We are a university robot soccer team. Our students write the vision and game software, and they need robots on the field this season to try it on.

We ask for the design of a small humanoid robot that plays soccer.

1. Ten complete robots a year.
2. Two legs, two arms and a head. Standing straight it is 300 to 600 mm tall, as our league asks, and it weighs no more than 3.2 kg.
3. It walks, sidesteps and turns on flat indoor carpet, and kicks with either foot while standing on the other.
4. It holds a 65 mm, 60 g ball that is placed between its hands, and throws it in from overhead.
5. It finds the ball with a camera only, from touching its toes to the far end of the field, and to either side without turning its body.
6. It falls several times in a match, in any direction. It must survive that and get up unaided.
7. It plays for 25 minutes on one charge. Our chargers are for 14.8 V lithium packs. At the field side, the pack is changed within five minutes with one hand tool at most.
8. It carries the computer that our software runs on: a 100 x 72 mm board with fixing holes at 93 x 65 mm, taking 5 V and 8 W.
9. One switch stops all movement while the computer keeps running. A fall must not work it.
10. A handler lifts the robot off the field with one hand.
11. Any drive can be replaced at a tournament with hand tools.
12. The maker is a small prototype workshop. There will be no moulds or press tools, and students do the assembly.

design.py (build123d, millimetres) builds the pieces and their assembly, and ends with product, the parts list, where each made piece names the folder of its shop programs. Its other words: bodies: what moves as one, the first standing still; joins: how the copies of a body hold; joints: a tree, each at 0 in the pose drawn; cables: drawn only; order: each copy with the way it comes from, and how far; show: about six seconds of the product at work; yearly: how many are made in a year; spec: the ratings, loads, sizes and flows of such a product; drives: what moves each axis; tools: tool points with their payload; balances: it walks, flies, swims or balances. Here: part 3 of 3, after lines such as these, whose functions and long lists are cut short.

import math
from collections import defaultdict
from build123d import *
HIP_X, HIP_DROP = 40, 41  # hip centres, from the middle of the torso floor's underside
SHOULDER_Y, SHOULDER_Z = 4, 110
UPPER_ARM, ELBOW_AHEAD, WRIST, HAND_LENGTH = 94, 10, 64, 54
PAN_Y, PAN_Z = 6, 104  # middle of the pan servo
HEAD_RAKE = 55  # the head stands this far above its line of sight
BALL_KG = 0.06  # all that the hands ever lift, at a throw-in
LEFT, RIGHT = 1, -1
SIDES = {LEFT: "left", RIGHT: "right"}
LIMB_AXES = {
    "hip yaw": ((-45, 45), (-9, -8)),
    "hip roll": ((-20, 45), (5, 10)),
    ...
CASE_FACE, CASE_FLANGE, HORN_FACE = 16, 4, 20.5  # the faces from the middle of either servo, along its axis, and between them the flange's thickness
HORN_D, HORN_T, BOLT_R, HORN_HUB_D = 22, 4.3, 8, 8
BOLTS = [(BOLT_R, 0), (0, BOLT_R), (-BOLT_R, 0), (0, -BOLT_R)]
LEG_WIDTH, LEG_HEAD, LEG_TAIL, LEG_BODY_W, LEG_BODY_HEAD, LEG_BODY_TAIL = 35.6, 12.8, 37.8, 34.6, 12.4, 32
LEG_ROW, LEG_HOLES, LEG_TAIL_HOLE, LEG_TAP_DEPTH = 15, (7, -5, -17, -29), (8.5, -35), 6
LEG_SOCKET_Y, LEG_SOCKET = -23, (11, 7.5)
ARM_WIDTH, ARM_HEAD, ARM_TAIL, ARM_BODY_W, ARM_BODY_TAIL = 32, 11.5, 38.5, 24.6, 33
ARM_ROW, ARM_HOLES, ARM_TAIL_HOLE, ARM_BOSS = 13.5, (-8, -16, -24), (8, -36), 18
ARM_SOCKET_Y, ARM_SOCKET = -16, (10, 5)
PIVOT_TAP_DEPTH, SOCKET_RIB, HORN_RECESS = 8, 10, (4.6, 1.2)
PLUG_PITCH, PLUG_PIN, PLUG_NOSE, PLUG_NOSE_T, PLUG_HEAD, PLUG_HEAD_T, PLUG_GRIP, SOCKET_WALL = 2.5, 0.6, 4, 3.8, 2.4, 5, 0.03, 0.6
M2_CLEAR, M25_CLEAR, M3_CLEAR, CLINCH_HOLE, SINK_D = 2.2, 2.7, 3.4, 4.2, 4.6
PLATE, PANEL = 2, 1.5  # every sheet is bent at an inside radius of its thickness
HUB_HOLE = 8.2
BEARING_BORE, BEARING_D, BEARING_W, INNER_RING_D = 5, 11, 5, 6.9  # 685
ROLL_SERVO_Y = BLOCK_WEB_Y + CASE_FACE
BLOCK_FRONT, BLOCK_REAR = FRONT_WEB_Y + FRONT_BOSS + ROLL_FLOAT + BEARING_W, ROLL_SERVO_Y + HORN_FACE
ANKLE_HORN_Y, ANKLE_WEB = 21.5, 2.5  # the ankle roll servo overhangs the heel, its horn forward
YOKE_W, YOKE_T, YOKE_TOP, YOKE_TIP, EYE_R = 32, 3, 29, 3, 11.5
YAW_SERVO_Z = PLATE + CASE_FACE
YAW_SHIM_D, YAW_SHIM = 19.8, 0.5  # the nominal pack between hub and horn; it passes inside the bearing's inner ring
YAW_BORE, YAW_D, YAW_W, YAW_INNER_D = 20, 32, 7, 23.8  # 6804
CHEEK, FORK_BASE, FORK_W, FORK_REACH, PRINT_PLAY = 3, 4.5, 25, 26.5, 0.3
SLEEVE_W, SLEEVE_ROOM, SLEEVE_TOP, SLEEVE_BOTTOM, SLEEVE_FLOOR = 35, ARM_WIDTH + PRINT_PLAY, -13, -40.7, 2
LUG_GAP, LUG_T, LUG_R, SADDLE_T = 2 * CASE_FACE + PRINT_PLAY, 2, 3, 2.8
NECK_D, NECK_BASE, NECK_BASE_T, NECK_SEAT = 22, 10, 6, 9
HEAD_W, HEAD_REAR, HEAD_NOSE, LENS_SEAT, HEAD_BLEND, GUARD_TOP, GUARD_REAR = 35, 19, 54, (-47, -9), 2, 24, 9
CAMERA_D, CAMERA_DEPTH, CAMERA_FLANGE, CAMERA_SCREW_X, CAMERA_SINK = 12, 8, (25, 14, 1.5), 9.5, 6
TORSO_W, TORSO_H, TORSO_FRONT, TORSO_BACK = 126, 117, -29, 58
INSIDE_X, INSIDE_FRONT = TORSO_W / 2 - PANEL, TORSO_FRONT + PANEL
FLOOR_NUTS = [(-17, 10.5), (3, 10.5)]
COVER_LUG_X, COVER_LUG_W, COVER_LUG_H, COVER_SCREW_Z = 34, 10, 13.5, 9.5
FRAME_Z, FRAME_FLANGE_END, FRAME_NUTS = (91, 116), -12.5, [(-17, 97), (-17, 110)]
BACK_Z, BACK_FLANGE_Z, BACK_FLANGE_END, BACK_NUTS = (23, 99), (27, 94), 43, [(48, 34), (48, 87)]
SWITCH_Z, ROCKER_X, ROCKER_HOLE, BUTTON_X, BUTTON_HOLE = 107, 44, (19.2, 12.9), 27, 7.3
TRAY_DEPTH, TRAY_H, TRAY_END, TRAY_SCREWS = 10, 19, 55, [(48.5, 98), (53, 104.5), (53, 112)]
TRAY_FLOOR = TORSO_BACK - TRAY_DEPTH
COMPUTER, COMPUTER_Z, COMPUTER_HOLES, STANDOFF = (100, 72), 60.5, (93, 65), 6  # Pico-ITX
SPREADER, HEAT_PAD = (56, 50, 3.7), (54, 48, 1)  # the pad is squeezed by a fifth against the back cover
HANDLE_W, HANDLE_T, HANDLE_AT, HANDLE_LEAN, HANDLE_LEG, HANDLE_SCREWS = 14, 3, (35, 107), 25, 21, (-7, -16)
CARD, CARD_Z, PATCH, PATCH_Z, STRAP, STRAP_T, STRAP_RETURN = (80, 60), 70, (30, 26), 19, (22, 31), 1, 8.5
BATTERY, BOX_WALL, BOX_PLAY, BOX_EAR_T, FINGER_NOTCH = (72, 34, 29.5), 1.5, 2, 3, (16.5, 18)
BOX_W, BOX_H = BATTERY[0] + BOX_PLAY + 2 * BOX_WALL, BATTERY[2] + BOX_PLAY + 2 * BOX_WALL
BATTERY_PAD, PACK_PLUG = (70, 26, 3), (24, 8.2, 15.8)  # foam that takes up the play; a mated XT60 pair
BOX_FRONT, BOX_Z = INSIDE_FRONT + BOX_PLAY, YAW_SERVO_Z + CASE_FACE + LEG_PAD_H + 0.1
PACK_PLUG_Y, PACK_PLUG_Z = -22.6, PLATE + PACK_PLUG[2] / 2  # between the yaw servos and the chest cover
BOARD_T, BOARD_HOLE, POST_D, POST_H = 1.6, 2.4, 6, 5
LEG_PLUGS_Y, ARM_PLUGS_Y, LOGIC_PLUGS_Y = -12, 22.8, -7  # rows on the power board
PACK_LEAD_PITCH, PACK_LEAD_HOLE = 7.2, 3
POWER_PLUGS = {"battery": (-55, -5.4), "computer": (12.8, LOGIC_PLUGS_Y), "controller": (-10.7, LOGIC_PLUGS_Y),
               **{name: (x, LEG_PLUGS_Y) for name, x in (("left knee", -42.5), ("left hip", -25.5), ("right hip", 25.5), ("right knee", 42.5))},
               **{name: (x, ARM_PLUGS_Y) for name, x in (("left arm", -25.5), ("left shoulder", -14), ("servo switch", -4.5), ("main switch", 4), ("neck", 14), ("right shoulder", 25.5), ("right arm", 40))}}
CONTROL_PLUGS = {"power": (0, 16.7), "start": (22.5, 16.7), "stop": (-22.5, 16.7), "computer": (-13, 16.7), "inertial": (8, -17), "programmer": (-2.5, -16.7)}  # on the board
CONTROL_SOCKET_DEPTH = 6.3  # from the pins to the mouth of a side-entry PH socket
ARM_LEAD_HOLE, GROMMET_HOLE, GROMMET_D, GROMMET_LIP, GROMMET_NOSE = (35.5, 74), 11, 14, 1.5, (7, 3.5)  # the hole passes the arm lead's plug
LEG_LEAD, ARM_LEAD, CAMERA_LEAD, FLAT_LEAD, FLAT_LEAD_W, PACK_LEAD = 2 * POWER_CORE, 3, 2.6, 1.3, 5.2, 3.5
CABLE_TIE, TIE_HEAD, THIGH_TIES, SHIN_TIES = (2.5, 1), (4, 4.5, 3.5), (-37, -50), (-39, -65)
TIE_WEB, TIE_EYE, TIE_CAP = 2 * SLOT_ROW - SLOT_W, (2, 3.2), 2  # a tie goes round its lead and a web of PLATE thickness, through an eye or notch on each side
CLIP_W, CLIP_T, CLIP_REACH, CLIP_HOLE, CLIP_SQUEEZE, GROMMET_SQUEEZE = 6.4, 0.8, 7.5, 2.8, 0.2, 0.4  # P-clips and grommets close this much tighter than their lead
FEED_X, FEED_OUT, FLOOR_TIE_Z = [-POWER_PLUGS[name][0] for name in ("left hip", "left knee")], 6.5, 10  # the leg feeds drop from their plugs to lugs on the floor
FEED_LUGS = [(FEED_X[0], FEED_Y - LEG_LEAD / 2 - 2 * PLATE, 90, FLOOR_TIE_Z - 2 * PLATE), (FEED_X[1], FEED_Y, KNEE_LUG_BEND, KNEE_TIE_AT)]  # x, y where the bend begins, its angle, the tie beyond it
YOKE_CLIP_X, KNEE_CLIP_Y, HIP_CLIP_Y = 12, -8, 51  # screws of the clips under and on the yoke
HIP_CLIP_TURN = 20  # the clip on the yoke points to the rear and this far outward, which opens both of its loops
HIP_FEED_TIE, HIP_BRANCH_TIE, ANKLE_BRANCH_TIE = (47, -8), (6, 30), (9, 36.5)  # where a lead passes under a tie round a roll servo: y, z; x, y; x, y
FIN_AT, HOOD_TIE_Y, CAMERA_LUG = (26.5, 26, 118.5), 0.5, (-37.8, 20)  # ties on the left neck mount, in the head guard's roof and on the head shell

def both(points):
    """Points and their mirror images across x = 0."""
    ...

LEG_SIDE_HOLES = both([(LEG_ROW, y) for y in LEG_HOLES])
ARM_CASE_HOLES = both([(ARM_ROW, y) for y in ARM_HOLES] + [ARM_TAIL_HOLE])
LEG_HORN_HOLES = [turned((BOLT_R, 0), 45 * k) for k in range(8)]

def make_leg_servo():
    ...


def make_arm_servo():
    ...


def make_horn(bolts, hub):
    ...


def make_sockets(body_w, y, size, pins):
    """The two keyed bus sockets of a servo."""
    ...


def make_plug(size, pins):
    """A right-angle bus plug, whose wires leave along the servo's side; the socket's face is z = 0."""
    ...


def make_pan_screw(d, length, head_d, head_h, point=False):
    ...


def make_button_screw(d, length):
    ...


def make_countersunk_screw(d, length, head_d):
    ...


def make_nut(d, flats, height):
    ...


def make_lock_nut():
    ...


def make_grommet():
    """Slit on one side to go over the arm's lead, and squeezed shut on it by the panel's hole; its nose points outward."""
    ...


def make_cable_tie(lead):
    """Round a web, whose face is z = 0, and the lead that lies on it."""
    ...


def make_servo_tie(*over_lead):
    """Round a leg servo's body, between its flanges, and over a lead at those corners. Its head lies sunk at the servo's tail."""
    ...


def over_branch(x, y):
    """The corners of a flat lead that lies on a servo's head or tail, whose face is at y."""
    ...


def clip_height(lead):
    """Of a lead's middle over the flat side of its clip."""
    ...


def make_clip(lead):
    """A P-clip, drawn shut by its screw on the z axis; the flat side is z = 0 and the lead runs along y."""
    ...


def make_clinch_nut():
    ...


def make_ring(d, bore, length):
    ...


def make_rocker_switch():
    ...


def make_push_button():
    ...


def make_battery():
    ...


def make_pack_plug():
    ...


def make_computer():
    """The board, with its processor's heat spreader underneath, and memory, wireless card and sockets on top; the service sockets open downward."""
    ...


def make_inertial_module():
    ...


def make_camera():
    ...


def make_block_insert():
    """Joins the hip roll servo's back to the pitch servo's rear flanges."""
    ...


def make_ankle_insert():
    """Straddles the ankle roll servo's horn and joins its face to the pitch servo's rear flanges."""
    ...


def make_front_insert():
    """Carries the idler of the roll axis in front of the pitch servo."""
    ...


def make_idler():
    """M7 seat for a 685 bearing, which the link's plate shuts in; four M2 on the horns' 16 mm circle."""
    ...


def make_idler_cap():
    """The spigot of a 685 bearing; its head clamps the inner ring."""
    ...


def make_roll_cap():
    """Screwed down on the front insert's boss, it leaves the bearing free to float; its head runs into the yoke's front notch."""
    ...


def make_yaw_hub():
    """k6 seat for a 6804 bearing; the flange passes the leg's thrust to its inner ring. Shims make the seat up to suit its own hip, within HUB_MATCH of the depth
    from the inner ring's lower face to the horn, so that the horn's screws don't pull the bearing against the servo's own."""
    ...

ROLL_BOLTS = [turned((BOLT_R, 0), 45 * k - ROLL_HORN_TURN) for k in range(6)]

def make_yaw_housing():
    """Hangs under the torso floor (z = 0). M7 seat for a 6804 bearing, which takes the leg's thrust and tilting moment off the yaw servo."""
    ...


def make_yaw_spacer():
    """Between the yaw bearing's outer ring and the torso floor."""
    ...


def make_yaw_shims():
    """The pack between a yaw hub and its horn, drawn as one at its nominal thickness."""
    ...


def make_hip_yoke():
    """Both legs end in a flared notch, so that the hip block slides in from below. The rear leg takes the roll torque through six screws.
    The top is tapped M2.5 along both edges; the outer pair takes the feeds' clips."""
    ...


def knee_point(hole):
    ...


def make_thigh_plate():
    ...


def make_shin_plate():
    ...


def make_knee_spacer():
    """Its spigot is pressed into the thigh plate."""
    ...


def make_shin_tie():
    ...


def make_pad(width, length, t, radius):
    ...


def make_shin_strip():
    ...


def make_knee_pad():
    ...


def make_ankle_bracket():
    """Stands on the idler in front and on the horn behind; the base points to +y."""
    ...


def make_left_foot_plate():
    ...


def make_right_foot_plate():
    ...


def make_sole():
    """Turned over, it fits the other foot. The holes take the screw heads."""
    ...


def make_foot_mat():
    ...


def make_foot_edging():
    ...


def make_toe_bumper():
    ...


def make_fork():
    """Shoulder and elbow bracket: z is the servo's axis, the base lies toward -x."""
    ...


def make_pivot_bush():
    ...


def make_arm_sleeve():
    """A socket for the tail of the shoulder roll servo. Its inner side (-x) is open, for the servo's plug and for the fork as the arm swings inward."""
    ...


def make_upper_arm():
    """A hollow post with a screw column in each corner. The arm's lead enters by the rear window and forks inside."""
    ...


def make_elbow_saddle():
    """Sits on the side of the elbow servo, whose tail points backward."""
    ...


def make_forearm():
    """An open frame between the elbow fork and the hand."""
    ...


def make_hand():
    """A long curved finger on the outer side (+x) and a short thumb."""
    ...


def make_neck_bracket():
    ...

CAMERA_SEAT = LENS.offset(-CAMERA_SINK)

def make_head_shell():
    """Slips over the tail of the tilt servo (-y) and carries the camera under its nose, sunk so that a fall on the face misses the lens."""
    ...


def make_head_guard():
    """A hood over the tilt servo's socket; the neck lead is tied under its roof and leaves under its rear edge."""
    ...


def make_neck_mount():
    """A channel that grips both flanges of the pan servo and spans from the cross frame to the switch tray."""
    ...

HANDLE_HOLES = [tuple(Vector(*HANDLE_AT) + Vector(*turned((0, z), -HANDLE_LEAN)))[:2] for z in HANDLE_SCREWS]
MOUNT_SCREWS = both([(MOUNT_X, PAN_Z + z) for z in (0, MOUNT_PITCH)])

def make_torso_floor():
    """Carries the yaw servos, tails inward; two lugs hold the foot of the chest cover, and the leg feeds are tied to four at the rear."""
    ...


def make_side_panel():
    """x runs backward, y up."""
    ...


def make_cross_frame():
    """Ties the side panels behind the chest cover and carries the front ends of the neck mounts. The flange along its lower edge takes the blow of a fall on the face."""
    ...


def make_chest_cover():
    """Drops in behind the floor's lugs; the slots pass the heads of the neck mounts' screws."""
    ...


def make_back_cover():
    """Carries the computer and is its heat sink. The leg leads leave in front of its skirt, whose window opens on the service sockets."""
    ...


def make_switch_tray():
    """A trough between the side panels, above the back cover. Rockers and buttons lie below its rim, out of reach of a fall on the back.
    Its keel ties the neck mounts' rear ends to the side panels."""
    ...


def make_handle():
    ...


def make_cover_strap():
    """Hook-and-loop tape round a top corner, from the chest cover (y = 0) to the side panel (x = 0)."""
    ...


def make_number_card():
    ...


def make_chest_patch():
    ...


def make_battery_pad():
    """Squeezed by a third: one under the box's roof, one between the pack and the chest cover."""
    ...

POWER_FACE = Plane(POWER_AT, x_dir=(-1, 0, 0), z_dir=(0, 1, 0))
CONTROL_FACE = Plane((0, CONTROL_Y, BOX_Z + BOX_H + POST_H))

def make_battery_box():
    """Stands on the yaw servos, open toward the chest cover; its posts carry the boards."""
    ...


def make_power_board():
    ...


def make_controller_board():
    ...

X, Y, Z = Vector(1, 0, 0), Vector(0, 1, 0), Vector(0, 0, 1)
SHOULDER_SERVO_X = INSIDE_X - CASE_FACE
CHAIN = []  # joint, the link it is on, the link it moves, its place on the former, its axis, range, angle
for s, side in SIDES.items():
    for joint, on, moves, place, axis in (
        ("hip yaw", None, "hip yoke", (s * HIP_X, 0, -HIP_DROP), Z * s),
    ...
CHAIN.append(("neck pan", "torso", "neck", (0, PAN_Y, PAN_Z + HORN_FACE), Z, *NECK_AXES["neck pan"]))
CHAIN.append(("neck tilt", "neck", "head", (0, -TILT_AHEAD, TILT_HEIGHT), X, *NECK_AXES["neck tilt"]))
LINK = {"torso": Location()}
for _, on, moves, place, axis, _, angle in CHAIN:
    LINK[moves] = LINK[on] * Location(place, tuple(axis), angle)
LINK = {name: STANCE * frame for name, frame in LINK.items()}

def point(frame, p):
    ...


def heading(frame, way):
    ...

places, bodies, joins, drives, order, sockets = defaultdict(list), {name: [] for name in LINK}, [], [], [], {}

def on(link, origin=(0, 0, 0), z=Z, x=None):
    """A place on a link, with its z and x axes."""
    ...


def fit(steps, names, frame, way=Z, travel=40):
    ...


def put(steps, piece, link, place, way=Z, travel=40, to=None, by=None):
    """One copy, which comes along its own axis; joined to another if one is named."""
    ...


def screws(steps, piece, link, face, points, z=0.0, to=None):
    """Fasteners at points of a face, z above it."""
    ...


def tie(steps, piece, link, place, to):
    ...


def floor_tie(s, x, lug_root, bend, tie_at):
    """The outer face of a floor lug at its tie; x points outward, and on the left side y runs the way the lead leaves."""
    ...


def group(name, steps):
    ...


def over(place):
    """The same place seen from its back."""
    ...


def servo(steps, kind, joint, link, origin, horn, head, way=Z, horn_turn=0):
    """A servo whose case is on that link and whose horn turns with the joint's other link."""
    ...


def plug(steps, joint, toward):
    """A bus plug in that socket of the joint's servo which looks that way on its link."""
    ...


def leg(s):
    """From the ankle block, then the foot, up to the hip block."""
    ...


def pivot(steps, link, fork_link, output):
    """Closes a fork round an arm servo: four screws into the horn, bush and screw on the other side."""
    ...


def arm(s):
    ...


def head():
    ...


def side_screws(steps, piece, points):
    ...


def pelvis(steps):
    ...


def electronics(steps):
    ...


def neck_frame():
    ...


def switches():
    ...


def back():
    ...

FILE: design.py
def robot():
    steps, torso, panels = [], LINK["torso"], {}
    floor = pelvis(steps)
    electronics(steps)
    for s in SIDES:
        for lug in FEED_LUGS:
            tie(steps, "Cable tie", "torso", torso * floor_tie(s, *lug), floor)
    for s, side in SIDES.items():
        aside = []
        wall = on("torso", (s * (INSIDE_X + PANEL / 2) - PANEL / 2, 0, 0), X)
        panels[s] = put(aside, "Side panel", "torso", wall)
        put(aside, "Grommet", "torso", on("torso", (s * INSIDE_X, *ARM_LEAD_HOLE), X * s), to=panels[s], by="snap")
        case, _, _ = servo(aside, "Arm", f"{side} shoulder pitch", "torso", (s * SHOULDER_SERVO_X, SHOULDER_Y, SHOULDER_Z), X * s, Z, X * -s)
        screws(aside, "Screw M2x6", "torso", case, both([(ARM_ROW, y) for y in ARM_HOLES[::2]]), CASE_FACE + PANEL)
        plug(aside, f"{side} shoulder pitch", Y)
        fit(steps, group(f"{side} side", aside), torso, X * s, 60)
    side_screws(steps, "Screw M3x6", FLOOR_NUTS)
    frame, mount = neck_frame()
    fit(steps, frame, torso, travel=60)
    side_screws(steps, "Screw M3x6", FRAME_NUTS)
    put(steps, "Handle", "torso", on("torso", (0, *HANDLE_AT)) * Rot(X=-HANDLE_LEAN))
    side_screws(steps, "Screw M3x10", HANDLE_HOLES)
    for s in SIDES:
        screws(steps, "Nut M3", "torso", on("torso", (0, 0, 0), X * -s, Y * -s), [(-s * y, z) for y, z in HANDLE_HOLES], HANDLE_T - INSIDE_X)
    fit(steps, switches(), torso, Y)
    screws(steps, "Long tapping screw", "torso", over(on("torso", (0, TRAY_FLOOR, 0), -Y)), MOUNT_SCREWS)
    side_screws(steps, "Tapping screw", TRAY_SCREWS)
    fit(steps, back(), torso, Y)
    side_screws(steps, "Screw M3x6", BACK_NUTS)

    put(steps, "Battery", "torso", on("torso", (0, BOX_FRONT + BATTERY[1] / 2, BOX_Z + BOX_WALL)), -Y, 50)
    put(steps, "Pack plug", "torso", on("torso", (0, PACK_PLUG_Y, PLATE)), -Y, to=floor, by="rests")  # on flying leads: it lifts out to be pulled apart
    aside, chest = [], on("torso", (0, TORSO_FRONT, 0), -Y)
    cover = put(aside, "Chest cover", "torso", chest * Pos(0, 0, -PANEL))
    screws(aside, "Clinch nut", "torso", over(chest), both([(COVER_LUG_X, COVER_SCREW_Z)]), PANEL, cover)
    put(aside, "Battery pad", "torso", over(chest) * Pos(0, BOX_Z + BOX_H / 2, PANEL), to=cover, by="glue")
    steps.append({"put": group("chest", aside), "path": [heading(torso, Z * (COVER_LUG_H - 1)), heading(torso, Y * -30)]})
    screws(steps, "Screw M3x6", "torso", chest, both([(COVER_LUG_X, COVER_SCREW_Z)]), PLATE)
    # The markers are self-adhesive
    put(steps, "Number card", "torso", chest * Pos(0, CARD_Z), to=cover, by="glue")
    put(steps, "Chest patch", "torso", chest * Pos(0, PATCH_Z), to=cover, by="glue")
    for s in SIDES:
        strap = put(steps, "Cover strap", "torso", on("torso", (s * TORSO_W / 2, TORSO_FRONT, TORSO_H - STRAP[1] / 2), Z * s, X * s), -Y, to=cover, by="glue")
        joins.append([strap, panels[s], "glue"])  # hook and loop, which peels off when the pack is changed

    for s, side in SIDES.items():
        yoke, shoulder = f"{side} hip yoke", f"{side} shoulder"
        fit(steps, leg(s), LINK[yoke], -Z, 50)
        for y, way, bolts in ((BLOCK_REAR, 1, ROLL_BOLTS), (-BLOCK_FRONT, -1, BOLTS[:3])):
            screws(steps, "Screw M2x6", yoke, on(yoke, (0, y, 0), Y * way, X * -way), bolts, YOKE_T)
        put(steps, "Fork", shoulder, on(shoulder, (0, 0, 0), Y, X * s), X)
        screws(steps, "Screw M2x6", shoulder, on(shoulder, (0, 0, 0), X * s), BOLTS, CHEEK - FORK_REACH)
        limb, roll = arm(s)
        fit(steps, limb, LINK[shoulder], X * s, 60)
        pivot(steps, f"{side} upper arm", shoulder, roll)
    put(steps, "Neck bracket", "neck", LINK["neck"], Z, 15)
    screws(steps, "Screw M2x12", "neck", LINK["neck"], BOLTS, NECK_SEAT)
    skull, tilt = head()
    fit(steps, skull, LINK["neck"], Z, 60)
    pivot(steps, "head", "neck", tilt)
    tie(steps, "Neck tie", "torso", on("torso", FIN_AT, Y), mount)
    order.extend(steps)


robot()


# ---------------------------------------------------------------- cables
# Pack: 14.8 V, 58 A; all 20 servos at stall draw 34 A, getting up 12 A. XT60 plug and AWG 14 leads, soldered to the power board.
# Logic rail: pack -> 2 A fuse -> main switch (1 A) -> 5 V 5 A regulator -> computer (1.7 A; camera by USB) and controller (0.25 A; 3.3 V there for the inertial module), each behind a self-resetting fuse.
# Servo rail: pack -> 35 A fuse -> two transistors, held on through the main switch and the servo switch (2 mA), which is the stop that cuts all 20 drives.
#   Legs, 14.8 V, RS-485: four feeds of 5.7 A at stall, each with a 7 A fuse, a 10 A plug and four twisted cores: AWG 18, 1.7 thick, for the power and thin-walled AWG 22, 1.1 thick, for the bus.
#     One of a leg's serves hip yaw, roll and pitch, the other knee and ankle.
#     Each servo has its own flat AWG 22 branch from a soldered splice (yaw: from the feed's plug), so that its 3 A socket carries only its own 1.9 A; its second socket stays empty.
#   Left arm, right arm (4.5 A each at stall) and neck (3 A), single-wire bus: a 12 V 5 A regulator each. Five 3 A outlets with self-resetting fuses and AWG 22 cores:
#     each shoulder pitch (1.5 A), each shoulder roll with its elbow (3 A), and pan, which passes tilt's 1.5 A on (3 A).
# Each servo holds its motor's driver and its potentiometer.
# Every loop that flexes runs between two ties, clips or grommets. Splices, in heat-shrink tube, and plugs lie beyond them, where nothing moves.
# Controller board: both buses and the pack voltage over the six-core link, start and stop buttons, inertial module (I2C), computer (RS-232); its programming socket lies behind the chest cover. No brakes, no fans.
cables = []
GREY, BLACK_LEAD, RED = "#9a9a9c plastic", "black rubber", "red plastic"
ON_PLATE = HORN_FACE + PLATE + LEG_LEAD / 2
TERMINAL_Y, SOCKETS_Y = TRAY_FLOOR - 15, TORSO_BACK - STANDOFF - BOARD_T - 7  # the switches' lugs, the computer's headers
LEG_OUT, ARM_OUT = ((body + PLUG_HEAD) / 2 + 0.2 for body in (LEG_BODY_W, ARM_BODY_W))  # a plug's wires, from the middle of its servo
LEG_NEAR, ARM_NEAR, ARM_FAR = LEG_SOCKET_Y + LEG_SOCKET[0] / 2, ARM_SOCKET_Y + ARM_SOCKET[0] / 2, ARM_SOCKET_Y - ARM_SOCKET[0] / 2  # its ends, from the output


def cable(d, finish, *runs, s=LEFT, sleeves=()):
    """runs: a link, then points on it, as on the left side; one where the lead is held names its way there. sleeves: the first and last point of each stretch that wears a grey sleeve."""
    stops = [(link, LINK[link] * (Rot(X=-HEAD_RAKE) if link == "head" else Pos()), p) for link, *points in runs for p in points]
    spots, through = [Vector(point(frame, (s * p[0], p[1], p[2]))) for _, frame, p in stops], []
    for k, (link, frame, (_, _, _, *held)) in enumerate(stops):
        free = sum(((b - a).normalized() for a, b in zip(spots[max(k - 1, 0):k + 1], spots[max(k, 1):k + 2])), Vector()).normalized()
        through.append([link, list(spots[k]), heading(frame, (s * held[0].X, held[0].Y, held[0].Z)) if held else list(free)])
    cables.append({"d": d, "finish": finish, "through": through})
    cables.extend({"d": d + 1, "finish": GREY, "through": through[first:last + 1]} for first, last in sleeves)


def twin(d, finishes, starts, way, ends, s=LEFT):
    """Two wires side by side in the torso, from a plug to two terminals."""
    for k, finish in enumerate(finishes):
        off = (k - 0.5) * d * 0.7
        cable(d, finish, ("torso", starts[k], *[(x + off, y + off, z) for x, y, z in way], ends[k]), s=s)


def power_plug(name, across=0.0, along=0.0):
    """Where a lead meets the power board: the legs' sockets open toward its lower edge, and the pack's leads come from its back."""
    x, y = POWER_PLUGS[name]
    mouth = (y - 16, FEED_OUT) if y == LEG_PLUGS_Y else (y + along, 0 if name == "battery" else 8.7)
    return tuple(POWER_FACE.from_local_coords((x - across, *mouth)))


def control_plug(name, across=0.0):
    """Where a lead meets the controller board: the inertial module's socket opens to the left, the others to the rear."""
    x, y = CONTROL_PLUGS[name]
    mouth = (x + CONTROL_SOCKET_DEPTH, y) if name == "inertial" else (x + across, y + CONTROL_SOCKET_DEPTH)
    return tuple(CONTROL_FACE.from_local_coords((*mouth, 4)))


# Where the leads are held, each on its link; but for the ties on the legs' plates
AT_FLOOR = [(*point(face, (0, 0, LEG_LEAD / 2)), Plane(face).y_dir) for face in (floor_tie(LEFT, *lug) for lug in FEED_LUGS)]
ON_YOKE = (*(Vector(YOKE_CLIP_X, HIP_CLIP_Y, YOKE_TOP + clip_height(LEG_LEAD)) + Y.rotate(Axis.Z, -HIP_CLIP_TURN) * CLIP_REACH), X.rotate(Axis.Z, -HIP_CLIP_TURN))
UNDER_YOKE = (YOKE_CLIP_X + CLIP_REACH, KNEE_CLIP_Y, YOKE_TOP - YOKE_T - clip_height(LEG_LEAD), -Y)
AT_HIP, OVER_HIP = ((LEG_BODY_W + LEG_LEAD) / 2, *HIP_FEED_TIE, -Y), (*HIP_BRANCH_TIE, LEG_BODY_HEAD + FLAT_LEAD / 2, -Y)
AT_THIGH, AT_SHIN = ([(ON_PLATE, 0, z, -Z) for z in heights] for heights in (THIGH_TIES, SHIN_TIES))
AT_ANKLE = (CASE_FACE + 2 * CLIP_T - clip_height(LEG_LEAD), -LEG_ROW - CLIP_REACH, -LEG_HOLES[2], Z)
OVER_ANKLE = (*ANKLE_BRANCH_TIE, LEG_BODY_TAIL + FLAT_LEAD / 2, Y)
IN_GROMMET = [(x, *ARM_LEAD_HOLE, X) for x in (INSIDE_X - GROMMET_LIP, TORSO_W / 2 + GROMMET_NOSE[1])]
AT_ARM = (CLIP_REACH - ARM_TAIL_HOLE[0], SLEEVE_W / 2 + clip_height(ARM_LEAD), ARM_TAIL_HOLE[1], -Z)
NECK_AT_FIN, CAMERA_AT_FIN = ((FIN_AT[0] - way * (TIE_WEB - d) / 2, FIN_AT[1] + d / 2, FIN_AT[2], Z * way) for d, way in ((ARM_LEAD, 1), (CAMERA_LEAD, -1)))
UNDER_HOOD, AT_SHELL = (0, HOOD_TIE_Y, GUARD_TOP - LUG_T - ARM_LEAD / 2, -Y), (0, CAMERA_LUG[0] + CAMERA_LEAD / 2, CAMERA_LUG[1], Z)

HIP_SPLICE, KNEE_SPLICE, ANKLE_SPLICE, ARM_SPLICE = (AT_HIP[0], 40, AT_HIP[2]), (ON_PLATE, 0, sum(THIGH_TIES) / 2), (14, -22, 26), (0, 3, -55)
NECK_JACKET = (*NECK_AT_FIN[:2], 110)  # the neck lead's jacket begins here
INTO_GROMMET = {LEFT: [power_plug("left arm"), (31, 36.5, 72), (37.5, 39, 73), (49, 37.5, 74)], RIGHT: [(-power_plug("right arm")[0], *power_plug("right arm")[1:]), (45.5, 34, 72.5), (52, 35.5, 74)]}
for s, side in SIDES.items():
    yoke, hip, thigh, shin, ankle, upper = (f"{side} {name}" for name in ("hip yoke", "hip block", "thigh", "shin", "ankle block", "upper arm"))
    # Hip feed, with one loop for yaw and one for roll, and its three branches. Pitch's goes over the roll servo and down between the two servos, out of the thigh's sweep
    cable(LEG_LEAD, BLACK_LEAD, ("torso", power_plug("left hip"), AT_FLOOR[0], (21, 30.5, -7)),
          (yoke, (-29, 36.5, 20.5), (-27.5, 52, 15), (-17.5, 64.5, 19.5), (-1, 65, 29), ON_YOKE, (27.5, 56.5, 32), (38, 60.5, 28), (43, 67, 19)),
          (hip, (41, 71, 0.5), (32, 68.5, -7.5), (22.5, 59.5, -9.5), AT_HIP, HIP_SPLICE), s=s, sleeves=[(2, 6), (8, 13)])
    cable(FLAT_LEAD, BLACK_LEAD, ("torso", power_plug("left hip"), (22.5, 30, 14), (19, 26.5, 9), (17, 21.5, 10), (HIP_X + LEG_SOCKET_Y, LEG_OUT, YAW_SERVO_Z - PLUG_HEAD_T / 2, Z)), s=s)
    cable(FLAT_LEAD, BLACK_LEAD, (hip, HIP_SPLICE, (19, 38.5, -12.5), (LEG_OUT, ROLL_SERVO_Y, LEG_NEAR, -Z)), s=s)
    cable(FLAT_LEAD, BLACK_LEAD, (hip, HIP_SPLICE, (19.5, 39.5, -2), (18.5, 39, 8.5), (14.5, 38.5, 13.5), (9.5, 36.5, 14.5), OVER_HIP, (5, 22.5, 14), (2.5, 19, 11.5), (0, 18.5, -2), (0, LEG_OUT, LEG_NEAR, -Z)), s=s)
    # Knee and ankle feed, with a loop at each joint, and its three branches. Ankle roll's lies in the channel between the flanges of the pitch servo's tail, out of the shin's sweep
    cable(LEG_LEAD, BLACK_LEAD, ("torso", (*power_plug("left knee"), -Z), AT_FLOOR[1], (46.5, 39, 1.5), (56, 43, -6), (67, 38, -11.5)),
          (yoke, (26, 30.5, 24), (25, 17.5, 22.5), (21.5, 5, 23), UNDER_YOKE, (22.5, -23.5, 25.5), (34, -34, 26), (46.5, -32, 18), (49, -22, 5.5)),
          (thigh, (40, -7, -13.5), (29, -1.5, -22.5), AT_THIGH[0], KNEE_SPLICE, AT_THIGH[1], (26, -4, -61), (28, -15.5, -74), (29.5, -20, -87), (30, -14.5, -101.5)),
          (shin, (27.5, -5.5, -9.5), (26, -2, -24), *AT_SHIN, (27, 3, -80), (29.5, 5.5, -90.5), (33, 3, -104.5)),
          (ankle, (33, -1.5, -12), (28.5, -12, -17.5), (21, -22, -12), (15.5, -24, 0.5), AT_ANKLE, ANKLE_SPLICE), s=s, sleeves=[(2, 7), (9, 14), (19, 23), (27, 32)])
    cable(FLAT_LEAD, BLACK_LEAD, (thigh, KNEE_SPLICE, (24.5, 7.5, -46), (24, 12, -55), (22.5, 13, -66), (17, 9.5, -72), (8, 2, -74), (PLUG_HEAD_T / 2, *knee_point((LEG_OUT, -LEG_SOCKET_Y)))), s=s)
    cable(FLAT_LEAD, BLACK_LEAD, (ankle, ANKLE_SPLICE, (11, -21, 31.5), (6, -20, 34), (1.5, -19, 32.5), (0, -LEG_OUT, LEG_SOCKET[0] - LEG_NEAR, -Z)), s=s)
    cable(FLAT_LEAD, BLACK_LEAD, (ankle, ANKLE_SPLICE, (11, -19, 31), (8, -13, 34), (3, 0.5, 34), (-0.5, 12.5, 35), (0, 25.5, 39.5), (4.5, 30.5, 38.5), (8, 33, 34), OVER_ANKLE, (12, 41.5, 34), (16.5, 42.5, 33),
                                  (LEG_OUT, ANKLE_HORN_Y + HORN_FACE, LEG_SOCKET[0] - LEG_NEAR, -Z)), s=s)
    # Arm feed, with a loop for the whole swing of the shoulder, and its two branches
    cable(ARM_LEAD, BLACK_LEAD, ("torso", *INTO_GROMMET[s], *IN_GROMMET, (76.5, 40, 74), (82, 53, 76), (80, 67, 85.5), (77, 71, 100), (76.5, 63.5, 114)),
          (upper, (-13, 45, -2), (-7, 31.5, -6), (-2.5, 22.5, -18), AT_ARM, (0, 17.5, -46), (0, 11, -52), ARM_SPLICE), s=s)
    cable(FLAT_LEAD, BLACK_LEAD, (upper, ARM_SPLICE, (-2.5, 1, -53), (-6, 0, -45), (-10, 0, -38), (-13.5, 0, -32), (-ARM_OUT, 0, ARM_FAR)), s=s)
    cable(FLAT_LEAD, BLACK_LEAD, (upper, ARM_SPLICE, (0, 1.5, -62.5), (0, 4, -73.5), (0, 11.5, -79), (0, 20, -80), (0, 26, -84.5), (0.5, 27, -102), (0.5, 20.5, -108), (0, -ELBOW_AHEAD - ARM_FAR, -UPPER_ARM - ARM_OUT)), s=s)
    twin(1.2, [BLACK_LEAD] * 2, [control_plug("start", x) for x in (-1, 1)], [(23.5, 26.5, 80), (26.5, 31, 87), (27, 33, 98)], [(BUTTON_X + x, TERMINAL_Y, SWITCH_Z - 0.3) for x in (-2.5, 2.5)], s)
# Shoulder pitch, neck and camera
cable(FLAT_LEAD, BLACK_LEAD, ("torso", power_plug("left shoulder"), (17.5, 33.5, 74), (24.5, 33.5, 78), (38, 25.5, 80), (43.5, 20, 84.5), (SHOULDER_SERVO_X, SHOULDER_Y + ARM_OUT, SHOULDER_Z + ARM_FAR)))
cable(FLAT_LEAD, BLACK_LEAD, ("torso", power_plug("right shoulder"), (-28.5, 33, 74), (-33.5, 32.5, 77.5), (-41.5, 25, 80.5), (-44.5, 20.5, 84), (-SHOULDER_SERVO_X, SHOULDER_Y + ARM_OUT, SHOULDER_Z + ARM_FAR)))
cable(FLAT_LEAD, BLACK_LEAD, ("torso", power_plug("neck"), (-16.5, 33.5, 73.5), (-20.5, 34.5, 79), (-23.5, 32, 86), (-23, 27, 94), (-19, 23.5, 98.5), (-ARM_OUT, PAN_Y - ARM_SOCKET_Y, PAN_Z - PLUG_HEAD_T / 2)))
cable(FLAT_LEAD, BLACK_LEAD, ("torso", (ARM_OUT, PAN_Y - ARM_SOCKET_Y, PAN_Z - PLUG_HEAD_T / 2), (19, 24, 99.5), (23.5, 26, 101.5), (*NECK_JACKET, Z)))
cable(ARM_LEAD, BLACK_LEAD, ("torso", NECK_JACKET, NECK_AT_FIN, (25, 33, 133), (31, 43, 144), (30, 47.5, 157), (21.5, 44, 168)),
      ("head", (1, 31, 16), (0.5, 16.5, 18), UNDER_HOOD, (0, -4, 19.5), (0, ARM_NEAR, ARM_OUT + 0.5)), sleeves=[(2, 7)])
cable(CAMERA_LEAD, BLACK_LEAD, ("head", tuple(CAMERA_SEAT.from_local_coords((0, 0, -CAMERA_DEPTH))), (0, -36.5, 9), AT_SHELL, (1, -30, 34), (4, -14, 38.5), (8.5, 5, 34)),
      ("torso", (21.5, 19, 178), (28.5, 25.5, 160), (30.5, 28, 139.5), CAMERA_AT_FIN, (32, 29, 102.5), (31, 32, 87.5), (21.5, 38, 77), (4.5, 43.5, 63.5), (7, 44.5, 50.5), (18, 45, 46), (27, 47, COMPUTER_Z - 14)))
# Pack, switches and logic
cable(PACK_LEAD, RED, ("torso", (-BATTERY[0] / 2, -20, 50), (-42.5, -21.5, 43.5), (-46.5, -22.5, 30.5), (-42.5, -23, 18), (-33.5, -22.5, 13), (-PACK_PLUG[0] / 2, PACK_PLUG_Y, PACK_PLUG_Z + PACK_LEAD_PITCH / 2)))
cable(PACK_LEAD, RED, ("torso", (PACK_PLUG[0] / 2, PACK_PLUG_Y, PACK_PLUG_Z + PACK_LEAD_PITCH / 2), (31, -22.5, 13.5), (45, -22.5, 19), (52, -21, 34), (55, -11, 45.5), (55, 6, 46), power_plug("battery", along=PACK_LEAD_PITCH / 2)))
cable(PACK_LEAD, BLACK_LEAD, ("torso", (-BATTERY[0] / 2, -20, 56), (-49.5, -21.5, 47.5), (-53, -22.5, 30), (-47, -22.5, 12.5), (-31, -22.5, 6.5), (-PACK_PLUG[0] / 2, PACK_PLUG_Y, PACK_PLUG_Z - PACK_LEAD_PITCH / 2)))
cable(PACK_LEAD, BLACK_LEAD, ("torso", (PACK_PLUG[0] / 2, PACK_PLUG_Y, PACK_PLUG_Z - PACK_LEAD_PITCH / 2), (31, -22.5, 6.5), (51, -22.5, 15), (56, -21, 28), (55, -11, 38.5), (55, 6, 39), power_plug("battery", along=-PACK_LEAD_PITCH / 2)))
twin(FLAT_LEAD, [RED] * 2, [power_plug("servo switch", x) for x in (-1, 1)], [(7.5, 34.5, 73.5), (17, 38, 80), (32, 36, 85), (42, 33, 95)], [(ROCKER_X + x, TERMINAL_Y, SWITCH_Z - 2.4) for x in (-3.5, 3.5)])
twin(FLAT_LEAD, [RED] * 2, [power_plug("main switch", x) for x in (-1.25, 1.25)], [(-7, 35, 73.5), (-17, 38.5, 80.5), (-32, 36.5, 85), (-42, 33, 95)], [(x - ROCKER_X, TERMINAL_Y, SWITCH_Z - 2.4) for x in (-3.5, 3.5)])
twin(1.6, [BLACK_LEAD, RED], [power_plug("computer", x) for x in (-1.25, 1.25)], [(-15, 35.5, 38), (-24, 39, 32), (-38, 39, 37), (-42.5, 39.5, 55.5), (-34.5, 38.5, 66), (-33, 37, 77)],
     [(x - 34, SOCKETS_Y, COMPUTER_Z + 22) for x in (-1.25, 1.25)])
cable(FLAT_LEAD, BLACK_LEAD, ("torso", power_plug("controller"), (10, 33.5, 45), (7, 37, 57.5), (2.5, 37.5, 70.5), (0.5, 33, 77.5), (0, 27, 79.5), control_plug("power")))
cable(FLAT_LEAD, BLACK_LEAD, ("torso", control_plug("computer"), (-11.5, 30, 79), (-10.5, 37.5, 73.5), (-12, 42, 61), (-10, 42, 47.5), (-2.5, 42, 47.5), (0, 41, 60), (-4, 39, 76), (-7, 40.5, 80), (-10, SOCKETS_Y, COMPUTER_Z + 22)))
cable(2, BLACK_LEAD, ("torso", control_plug("inertial"), (22, -19, 80.5), (31, -20, 80), (42, -20, 74.5), (52, -14, 66), (54.5, -5, 60), (50.5, 0, 54)))

AT_REST = {name: 0 for name, *_ in CHAIN}


def both_arms(pitch, roll, elbow):
    """Angles from the upright robot."""
    return {f"{side} {joint}": angle - LIMB_AXES[joint][1][s == RIGHT] for s, side in SIDES.items() for joint, angle in (("shoulder pitch", pitch), ("shoulder roll", roll), ("elbow", elbow))}


SHOW = [
    (0.7, {"neck pan": -35, "neck tilt": -40}),
    (1.0, {"neck pan": 90, "neck tilt": -30, "left shoulder roll": 15, "right shoulder roll": 15}),
    (0.8, {"neck pan": 30, "left hip pitch": 30, "left knee": 45, "left ankle pitch": 15, "left hip yaw": 22, "left hip roll": 8, "left ankle roll": 12,
           "right hip pitch": -6, "right knee": -12, "right ankle pitch": -12, "right shoulder pitch": 45, "left shoulder pitch": -20, "right elbow": 20, "left elbow": -30}),
    (0.7, {"neck pan": 10, "neck tilt": 10}),
    (0.9, {"neck pan": 10, "neck tilt": 18, "right hip pitch": -35, "right knee": 30, "right ankle pitch": -25, "right hip yaw": 14, "right ankle roll": 10,
           "left shoulder roll": 45, "right shoulder roll": 45, "right shoulder pitch": 40, "left shoulder pitch": -15, "left elbow": -35, "right elbow": -35}),
    (0.4, {"neck pan": 15, "right hip pitch": 28, "right knee": -52, "right ankle pitch": -50, "right hip yaw": 10, "right hip roll": -7,
           "left shoulder roll": 30, "right shoulder roll": 30, "right shoulder pitch": -25, "left shoulder pitch": 60, "left elbow": 10, "right elbow": -30}),
    (0.9, {"neck pan": 24, "neck tilt": 10, **both_arms(75, 8, 5)}),
    (0.6, {"neck pan": 24, "neck tilt": 10, **both_arms(75, -18, 5)}),
    (0.9, {"neck pan": 24, "neck tilt": -55, **both_arms(148, -18, 5)}),
    (0.4, {"neck pan": 24, "neck tilt": -40, **both_arms(105, 5, 5)}),
    (0.9, {}),
]

# ---------------------------------------------------------------- pieces
BLACK, BARE, WHITE, CREAM = "black anodised", "aluminium", "#ecebe2 plastic", "#e4e0c4 plastic"
SHEET, BAR, NYLON, ACETAL = "aluminium 5052-H32", "aluminium 6061-T6", "PA12", "acetal (POM)"
LEG_SERVO = "bus servo 51 x 36 x 36, 3 N m, 14.8 V 1.9 A, metal gears 193:1, potentiometer, RS-485"
ARM_SERVO = "bus servo 50 x 32 x 40, 1.5 N m, 12 V 1.5 A, plastic gears 254:1, potentiometer, single-wire bus"
MADE = {
    "Torso floor": (SHEET, BARE), "Side panel": (SHEET, BLACK), "Cross frame": (SHEET, BARE), "Chest cover": (SHEET, BLACK), "Back cover": (SHEET, BLACK),
    "Handle": ("PP", "black plastic"), "Cover strap": ("fabric", "#3c3e40 fabric"), "Number card": ("card", "white card"), "Chest patch": ("fabric", "#d23a6e fabric"),
    "Battery box": (NYLON, "black plastic"), "Power board": ("FR4", "green plastic"), "Controller board": ("FR4", "green plastic"),
    "Neck mount": (NYLON, WHITE), "Neck bracket": (NYLON, WHITE), "Head shell": (NYLON, "black plastic"), "Head guard": (NYLON, WHITE),
    "Fork": (NYLON, WHITE), "Arm sleeve": (NYLON, CREAM), "Upper arm": (NYLON, CREAM), "Elbow saddle": (NYLON, WHITE), "Forearm": (NYLON, WHITE), "Hand": (NYLON, "black plastic"),
    "Pivot bush": (ACETAL, "black plastic"), "Yaw spacer": (BAR, BARE), "Yaw housing": (BAR, BLACK),
    "Yaw hub": (BAR, BARE), "Hip yoke": (SHEET, BLACK), "Block insert": (BAR, BLACK), "Front insert": (BAR, BLACK), "Idler": (BAR, BARE), "Idler cap": (BAR, BARE),
    "Thigh plate": (BAR, BARE), "Shin plate": (BAR, BARE), "Knee spacer": (BAR, BARE), "Shin tie": (BAR, BLACK), "Shin strip": ("fabric", "#b8345c fabric"), "Knee pad": ("rubber", "black rubber"),
    "Ankle bracket": (SHEET, BARE), "Left foot plate": (SHEET, BARE), "Right foot plate": (SHEET, BARE),
    "Sole": ("rubber", "black rubber"), "Foot mat": ("rubber", "black rubber"), "Foot edging": ("rubber", "black rubber"), "Toe bumper": ("rubber EPDM", "#2c2c2e rubber"),
    "Battery pad": ("foam", "black rubber"), "Ankle insert": (BAR, BLACK), "Roll cap": (BAR, BARE), "Switch tray": (NYLON, "black plastic"),
}


def tapped(d, pitch, points, z0, z1):
    return [{"male": False, "d": d, "pitch": pitch, "from": [x, y, z0], "to": [x, y, z1]} for x, y in points]


def flange_threads(d, pitch, points, depth):
    return [t for s in SIDES for t in tapped(d, pitch, points, s * CASE_FACE, s * (CASE_FACE - depth))]


BOUGHT = {
    "Leg servo": {"bought": LEG_SERVO, "material": "PA6-GF30", "finish": "black plastic", "grams": 65,
                  "threads": flange_threads(2.5, 0.45, LEG_SIDE_HOLES, LEG_TAP_DEPTH) + flange_threads(2.5, 0.45, both([LEG_TAIL_HOLE]), CASE_FLANGE)
                  + tapped(3, 0.5, [(0, 0)], BEARING_W - HORN_FACE, PIVOT_TAP_DEPTH - CASE_FACE)},
    "Leg servo horn": {"bought": LEG_SERVO, "material": BAR, "finish": BARE, "grams": 6, "threads": tapped(2, 0.4, LEG_HORN_HOLES, HORN_FACE, HORN_FACE - HORN_T)},
    "Leg servo sockets": {"bought": LEG_SERVO, "material": "PA6", "finish": "#e6dcc0 plastic", "grams": 1},
    "Arm servo": {"bought": ARM_SERVO, "material": "PA6-GF30", "finish": "black plastic", "grams": 51,
                  "threads": flange_threads(2, 0.4, ARM_CASE_HOLES, CASE_FLANGE) + tapped(3, 0.5, [(0, 0)], -ARM_BOSS, PIVOT_TAP_DEPTH - ARM_BOSS)},
    "Arm servo horn": {"bought": ARM_SERVO, "material": "PA6-GF30", "finish": "black plastic", "grams": 3, "threads": tapped(2, 0.4, BOLTS, HORN_FACE, HORN_FACE - HORN_T)},
    "Arm servo sockets": {"bought": ARM_SERVO, "material": "PA6", "finish": "#e6dcc0 plastic", "grams": 1},
    "Bearing outer ring": {"bought": "BEARING 685"},
    "Bearing inner ring": {"bought": "BEARING 685"},
    "Yaw bearing outer ring": {"bought": "BEARING 6804", "grams": 12},
    "Yaw bearing inner ring": {"bought": "BEARING 6804", "grams": 6},
    "Yaw shims": {"bought": f"stainless shims {YAW_SHIM_D} x {HUB_HOLE} with four {M2_CLEAR} holes, 0.03, 0.05, 0.1 and 0.2 thick, cut to order", "material": "stainless steel 304", "finish": "steel", "grams": 0.95},
    "Leg plug": {"bought": "four-pole right-angle crimp plug, 2.5 pitch, keyed, 3 A", "material": "PA6", "finish": "#e6dcc0 plastic", "grams": 0.3},
    "Arm plug": {"bought": "three-pole right-angle crimp plug, 2.5 pitch, keyed, 3 A", "material": "PA6", "finish": "#e6dcc0 plastic", "grams": 0.25},
    "Pack plug": {"bought": "XT60 plug and socket, mated, 60 A", "material": "PA6", "finish": "yellow plastic", "grams": 7},
    "Heat pad": {"bought": "self-adhesive silicone gap pad 54 x 48 x 1, 3 W/(m K)", "material": "silicone", "finish": "grey rubber", "grams": 6},
    "Battery": {"bought": "lithium-polymer battery pack 4S 14.8 V 1300 mAh 45 C with protection board and thermistor", "material": "PVC", "finish": "blue plastic", "grams": 150},
    "Computer": {"bought": "Pico-ITX computer 1.6 GHz with heat spreader and wireless LAN, 5 V 8 W", "material": "FR4", "finish": "dark green plastic", "grams": 125},
    "Inertial module": {"bought": "six-axis inertial sensor module, I2C, 3.3 V", "material": "FR4", "finish": "blue plastic", "grams": 3},
    "Camera": {"bought": "USB camera module 640 x 480 with lens, 5 V 0.5 W", "material": "ABS", "finish": "#202024 plastic", "grams": 6},
    "Rocker switch": {"bought": "SWITCH rocker"},
    "Push button": {"bought": "panel push button 7 mm, momentary, 24 V 0.5 A", "material": "ABS", "finish": "red plastic", "grams": 2,
                    "threads": [{"male": True, "d": 7, "pitch": 0.75, "from": [0, 0, 4], "to": [0, 0, -PANEL]}]},
    "Button nut": {"bought": "panel nut M7x0.75", "material": "brass C360", "finish": "chrome", "grams": 0.6, "threads": tapped(7, 0.75, [(0, 0)], 0, 2)},
    "Clinch nut": {"bought": "CLINCH M3"},
    "Standoff": {"bought": f"STANDOFF M3x{STANDOFF}"},
    "Nut M3": {"bought": "ISO10511 M3"},
    "Grommet": {"bought": f"slit rubber strain-relief grommet, grips a {ARM_LEAD} lead, for a {GROMMET_HOLE} hole in {PANEL} sheet", "material": "rubber", "finish": "black rubber", "grams": 0.8},
    **{name: {"bought": f"nylon cable tie 2.5 x {length}, tail cut off", "material": "PA6", "finish": finish, "grams": grams} for name, length, finish, grams in (
        ("Cable tie", 100, "black plastic", 0.1), ("Camera tie", 100, "black plastic", 0.1), ("Neck tie", 100, WHITE, 0.1),
        ("Hip feed tie", 200, "black plastic", 0.45), ("Hip branch tie", 200, "black plastic", 0.45), ("Ankle branch tie", 200, "black plastic", 0.45))},
    "Leg clip": {"bought": f"nylon P-clip for a {LEG_LEAD} lead, {CLIP_W} wide", "material": "PA6", "finish": "black plastic", "grams": 0.15},
    "Arm clip": {"bought": f"nylon P-clip for a {ARM_LEAD} lead, {CLIP_W} wide", "material": "PA6", "finish": WHITE, "grams": 0.15},
    "Tapping screw": {"bought": "TAPPING 2.2x6.5"},
    "Long tapping screw": {"bought": "TAPPING 2.2x9.5"},
    # Machine screws go in with a thread locker that is safe on plastics
    **{f"Screw M2x{n}": {"bought": f"ISO7045 M2x{n}"} for n in (6, 8, 12, 16)},
    "Countersunk screw": {"bought": "ISO10642 M2x6"},
    **{f"Screw M2.5x{n}": {"bought": f"ISO7380 M2.5x{n}", "finish": "blackened steel"} for n in (5, 6, 8)},
    "Screw M2.5x12": {"bought": "ISO7045 M2.5x12", "finish": "blackened steel"},

    **{f"Screw M3x{n}": {"bought": f"ISO7380 M3x{n}", "finish": "blackened steel"} for n in (6, 10, 12)},
}


def copies(name, piece):
    return [place * piece for place in places[name]]


if __name__ == "__main__":
    assembly = Compound(children=[
        *copies("Torso floor", make_torso_floor()),  # Torso floor
        *copies("Side panel", make_side_panel()),  # Side panel
        *copies("Cross frame", make_cross_frame()),  # Cross frame
        *copies("Chest cover", make_chest_cover()),  # Chest cover
        *copies("Back cover", make_back_cover()),  # Back cover
        *copies("Switch tray", make_switch_tray()),  # Switch tray
        *copies("Handle", make_handle()),  # Handle
        *copies("Cover strap", make_cover_strap()),  # Cover strap
        *copies("Number card", make_number_card()),  # Number card
        *copies("Chest patch", make_chest_patch()),  # Chest patch
        *copies("Battery box", make_battery_box()),  # Battery box
        *copies("Battery pad", make_battery_pad()),  # Battery pad
        *copies("Power board", make_power_board()),  # Power board
        *copies("Controller board", make_controller_board()),  # Controller board
        *copies("Neck mount", make_neck_mount()),  # Neck mount
        *copies("Neck bracket", make_neck_bracket()),  # Neck bracket
        *copies("Head shell", make_head_shell()),  # Head shell
        *copies("Head guard", make_head_guard()),  # Head guard
        *copies("Fork", make_fork()),  # Fork
        *copies("Arm sleeve", make_arm_sleeve()),  # Arm sleeve
        *copies("Upper arm", make_upper_arm()),  # Upper arm
        *copies("Elbow saddle", make_elbow_saddle()),  # Elbow saddle
        *copies("Forearm", make_forearm()),  # Forearm
        *copies("Hand", make_hand()),  # Hand
        *copies("Pivot bush", make_pivot_bush()),  # Pivot bush
        *copies("Yaw spacer", make_yaw_spacer()),  # Yaw spacer
        *copies("Yaw housing", make_yaw_housing()),  # Yaw housing
        *copies("Yaw hub", make_yaw_hub()),  # Yaw hub
        *copies("Hip yoke", make_hip_yoke()),  # Hip yoke
        *copies("Block insert", make_block_insert()),  # Block insert
        *copies("Ankle insert", make_ankle_insert()),  # Ankle insert
        *copies("Front insert", make_front_insert()),  # Front insert
        *copies("Idler", make_idler()),  # Idler
        *copies("Idler cap", make_idler_cap()),  # Idler cap
        *copies("Roll cap", make_roll_cap()),  # Roll cap
        *copies("Thigh plate", make_thigh_plate()),  # Thigh plate
        *copies("Shin plate", make_shin_plate()),  # Shin plate
        *copies("Knee spacer", make_knee_spacer()),  # Knee spacer
        *copies("Shin tie", make_shin_tie()),  # Shin tie
        *copies("Shin strip", make_shin_strip()),  # Shin strip
        *copies("Knee pad", make_knee_pad()),  # Knee pad
        *copies("Ankle bracket", make_ankle_bracket()),  # Ankle bracket
        *copies("Left foot plate", make_left_foot_plate()),  # Left foot plate
        *copies("Right foot plate", make_right_foot_plate()),  # Right foot plate
        *copies("Sole", make_sole()),  # Sole
        *copies("Foot mat", make_foot_mat()),  # Foot mat
        *copies("Foot edging", make_foot_edging()),  # Foot edging
        *copies("Toe bumper", make_toe_bumper()),  # Toe bumper
        *copies("Leg servo", make_leg_servo()),  # Leg servo
        *copies("Leg servo horn", make_horn(LEG_HORN_HOLES, PLATE)),  # Leg servo horn
        *copies("Leg servo sockets", make_sockets(LEG_BODY_W, LEG_SOCKET_Y, LEG_SOCKET, 4)),  # Leg servo sockets
        *copies("Arm servo", make_arm_servo()),  # Arm servo
        *copies("Arm servo horn", make_horn(BOLTS, 0)),  # Arm servo horn
        *copies("Arm servo sockets", make_sockets(ARM_BODY_W, ARM_SOCKET_Y, ARM_SOCKET, 3)),  # Arm servo sockets
        *copies("Leg plug", make_plug(LEG_SOCKET, 4)),  # Leg plug
        *copies("Arm plug", make_plug(ARM_SOCKET, 3)),  # Arm plug
        *copies("Bearing outer ring", make_ring(BEARING_D, INNER_RING_D + 0.3, BEARING_W)),  # Bearing outer ring
        *copies("Bearing inner ring", make_ring(INNER_RING_D, BEARING_BORE, BEARING_W)),  # Bearing inner ring
        *copies("Yaw bearing outer ring", make_ring(YAW_D, YAW_INNER_D + 0.3, YAW_W)),  # Yaw bearing outer ring
        *copies("Yaw bearing inner ring", make_ring(YAW_INNER_D, YAW_BORE, YAW_W)),  # Yaw bearing inner ring
        *copies("Yaw shims", make_yaw_shims()),  # Yaw shims
        *copies("Battery", make_battery()),  # Battery
        *copies("Pack plug", make_pack_plug()),  # Pack plug
        *copies("Computer", make_computer()),  # Computer
        *copies("Heat pad", make_pad(*HEAT_PAD, 1)),  # Heat pad
        *copies("Inertial module", make_inertial_module()),  # Inertial module
        *copies("Camera", make_camera()),  # Camera
        *copies("Rocker switch", make_rocker_switch()),  # Rocker switch
        *copies("Push button", make_push_button()),  # Push button
        *copies("Clinch nut", make_clinch_nut()),  # Clinch nut
        *copies("Standoff", make_ring(CLINCH_HOLE, 3, STANDOFF)),  # Standoff
        *copies("Button nut", make_nut(7, 10, 2)),  # Button nut
        *copies("Nut M3", make_lock_nut()),  # Nut M3
        *copies("Grommet", make_grommet()),  # Grommet
        *copies("Cable tie", make_cable_tie(LEG_LEAD)),  # Cable tie
        *copies("Neck tie", make_cable_tie(ARM_LEAD)),  # Neck tie
        *copies("Camera tie", make_cable_tie(CAMERA_LEAD)),  # Camera tie
        *copies("Hip feed tie", make_servo_tie((LEG_BODY_W / 2 + LEG_LEAD, HIP_FEED_TIE[1], LEG_LEAD / 2))),  # Hip feed tie
        *copies("Hip branch tie", make_servo_tie(*over_branch(HIP_BRANCH_TIE[0], LEG_BODY_HEAD))),  # Hip branch tie
        *copies("Ankle branch tie", make_servo_tie(*over_branch(ANKLE_BRANCH_TIE[0], -LEG_BODY_TAIL))),  # Ankle branch tie
        *copies("Leg clip", make_clip(LEG_LEAD)),  # Leg clip
        *copies("Arm clip", make_clip(ARM_LEAD)),  # Arm clip
        *copies("Tapping screw", make_pan_screw(2.2, 6.5, 4.2, 1.8, point=True)),  # Tapping screw
        *copies("Long tapping screw", make_pan_screw(2.2, 9.5, 4.2, 1.8, point=True)),  # Long tapping screw
        *copies("Countersunk screw", make_countersunk_screw(2, 6, 4.5)),  # Countersunk screw
        *copies("Screw M2x6", make_pan_screw(2, 6, 4, 1.6)),  # Screw M2x6
        *copies("Screw M2x8", make_pan_screw(2, 8, 4, 1.6)),  # Screw M2x8
        *copies("Screw M2x12", make_pan_screw(2, 12, 4, 1.6)),  # Screw M2x12
        *copies("Screw M2x16", make_pan_screw(2, 16, 4, 1.6)),  # Screw M2x16
        *copies("Screw M2.5x5", make_button_screw(2.5, 5)),  # Screw M2.5x5
        *copies("Screw M2.5x6", make_button_screw(2.5, 6)),  # Screw M2.5x6
        *copies("Screw M2.5x8", make_button_screw(2.5, 8)),  # Screw M2.5x8
        *copies("Screw M2.5x12", make_pan_screw(2.5, 12, 5, 2.1)),  # Screw M2.5x12
        *copies("Screw M3x6", make_button_screw(3, 6)),  # Screw M3x6
        *copies("Screw M3x10", make_button_screw(3, 10)),  # Screw M3x10
        *copies("Screw M3x12", make_button_screw(3, 12)),  # Screw M3x12
    ])

product = {
    "name": "Kid-size soccer humanoid",
    "yearly": 10,
    "pieces": {**{name: {"folder": name.lower().replace(" ", "_"), "material": material, "finish": finish} for name, (material, finish) in MADE.items()}, **BOUGHT},
    "bodies": bodies,
    "joins": joins,
    "joints": [{"name": name, "type": "hinge", "on": a, "moves": b, "at": point(LINK[a], place), "axis": heading(LINK[a], axis), "range": [end - angle for end in span]}
               for name, a, b, place, axis, span, angle in CHAIN],
    "drives": drives,
    "tools": [{"on": f"Hand-{k}", "at": point(place, (0, 0, -HAND_LENGTH)), "payload_kg": BALL_KG} for k, place in enumerate(places["Hand"], 1)],
    "balances": True,
    "order": order,  # each plug goes in with its lead, which is laid as the links are fitted
    "cables": cables,
    "show": [{"move": {**AT_REST, **move}, "seconds": seconds} for seconds, move in SHOW],
    "spec": {"grams": 2500, "volts": 14.8, "watts": 40, "run_hours": 0.42},
}
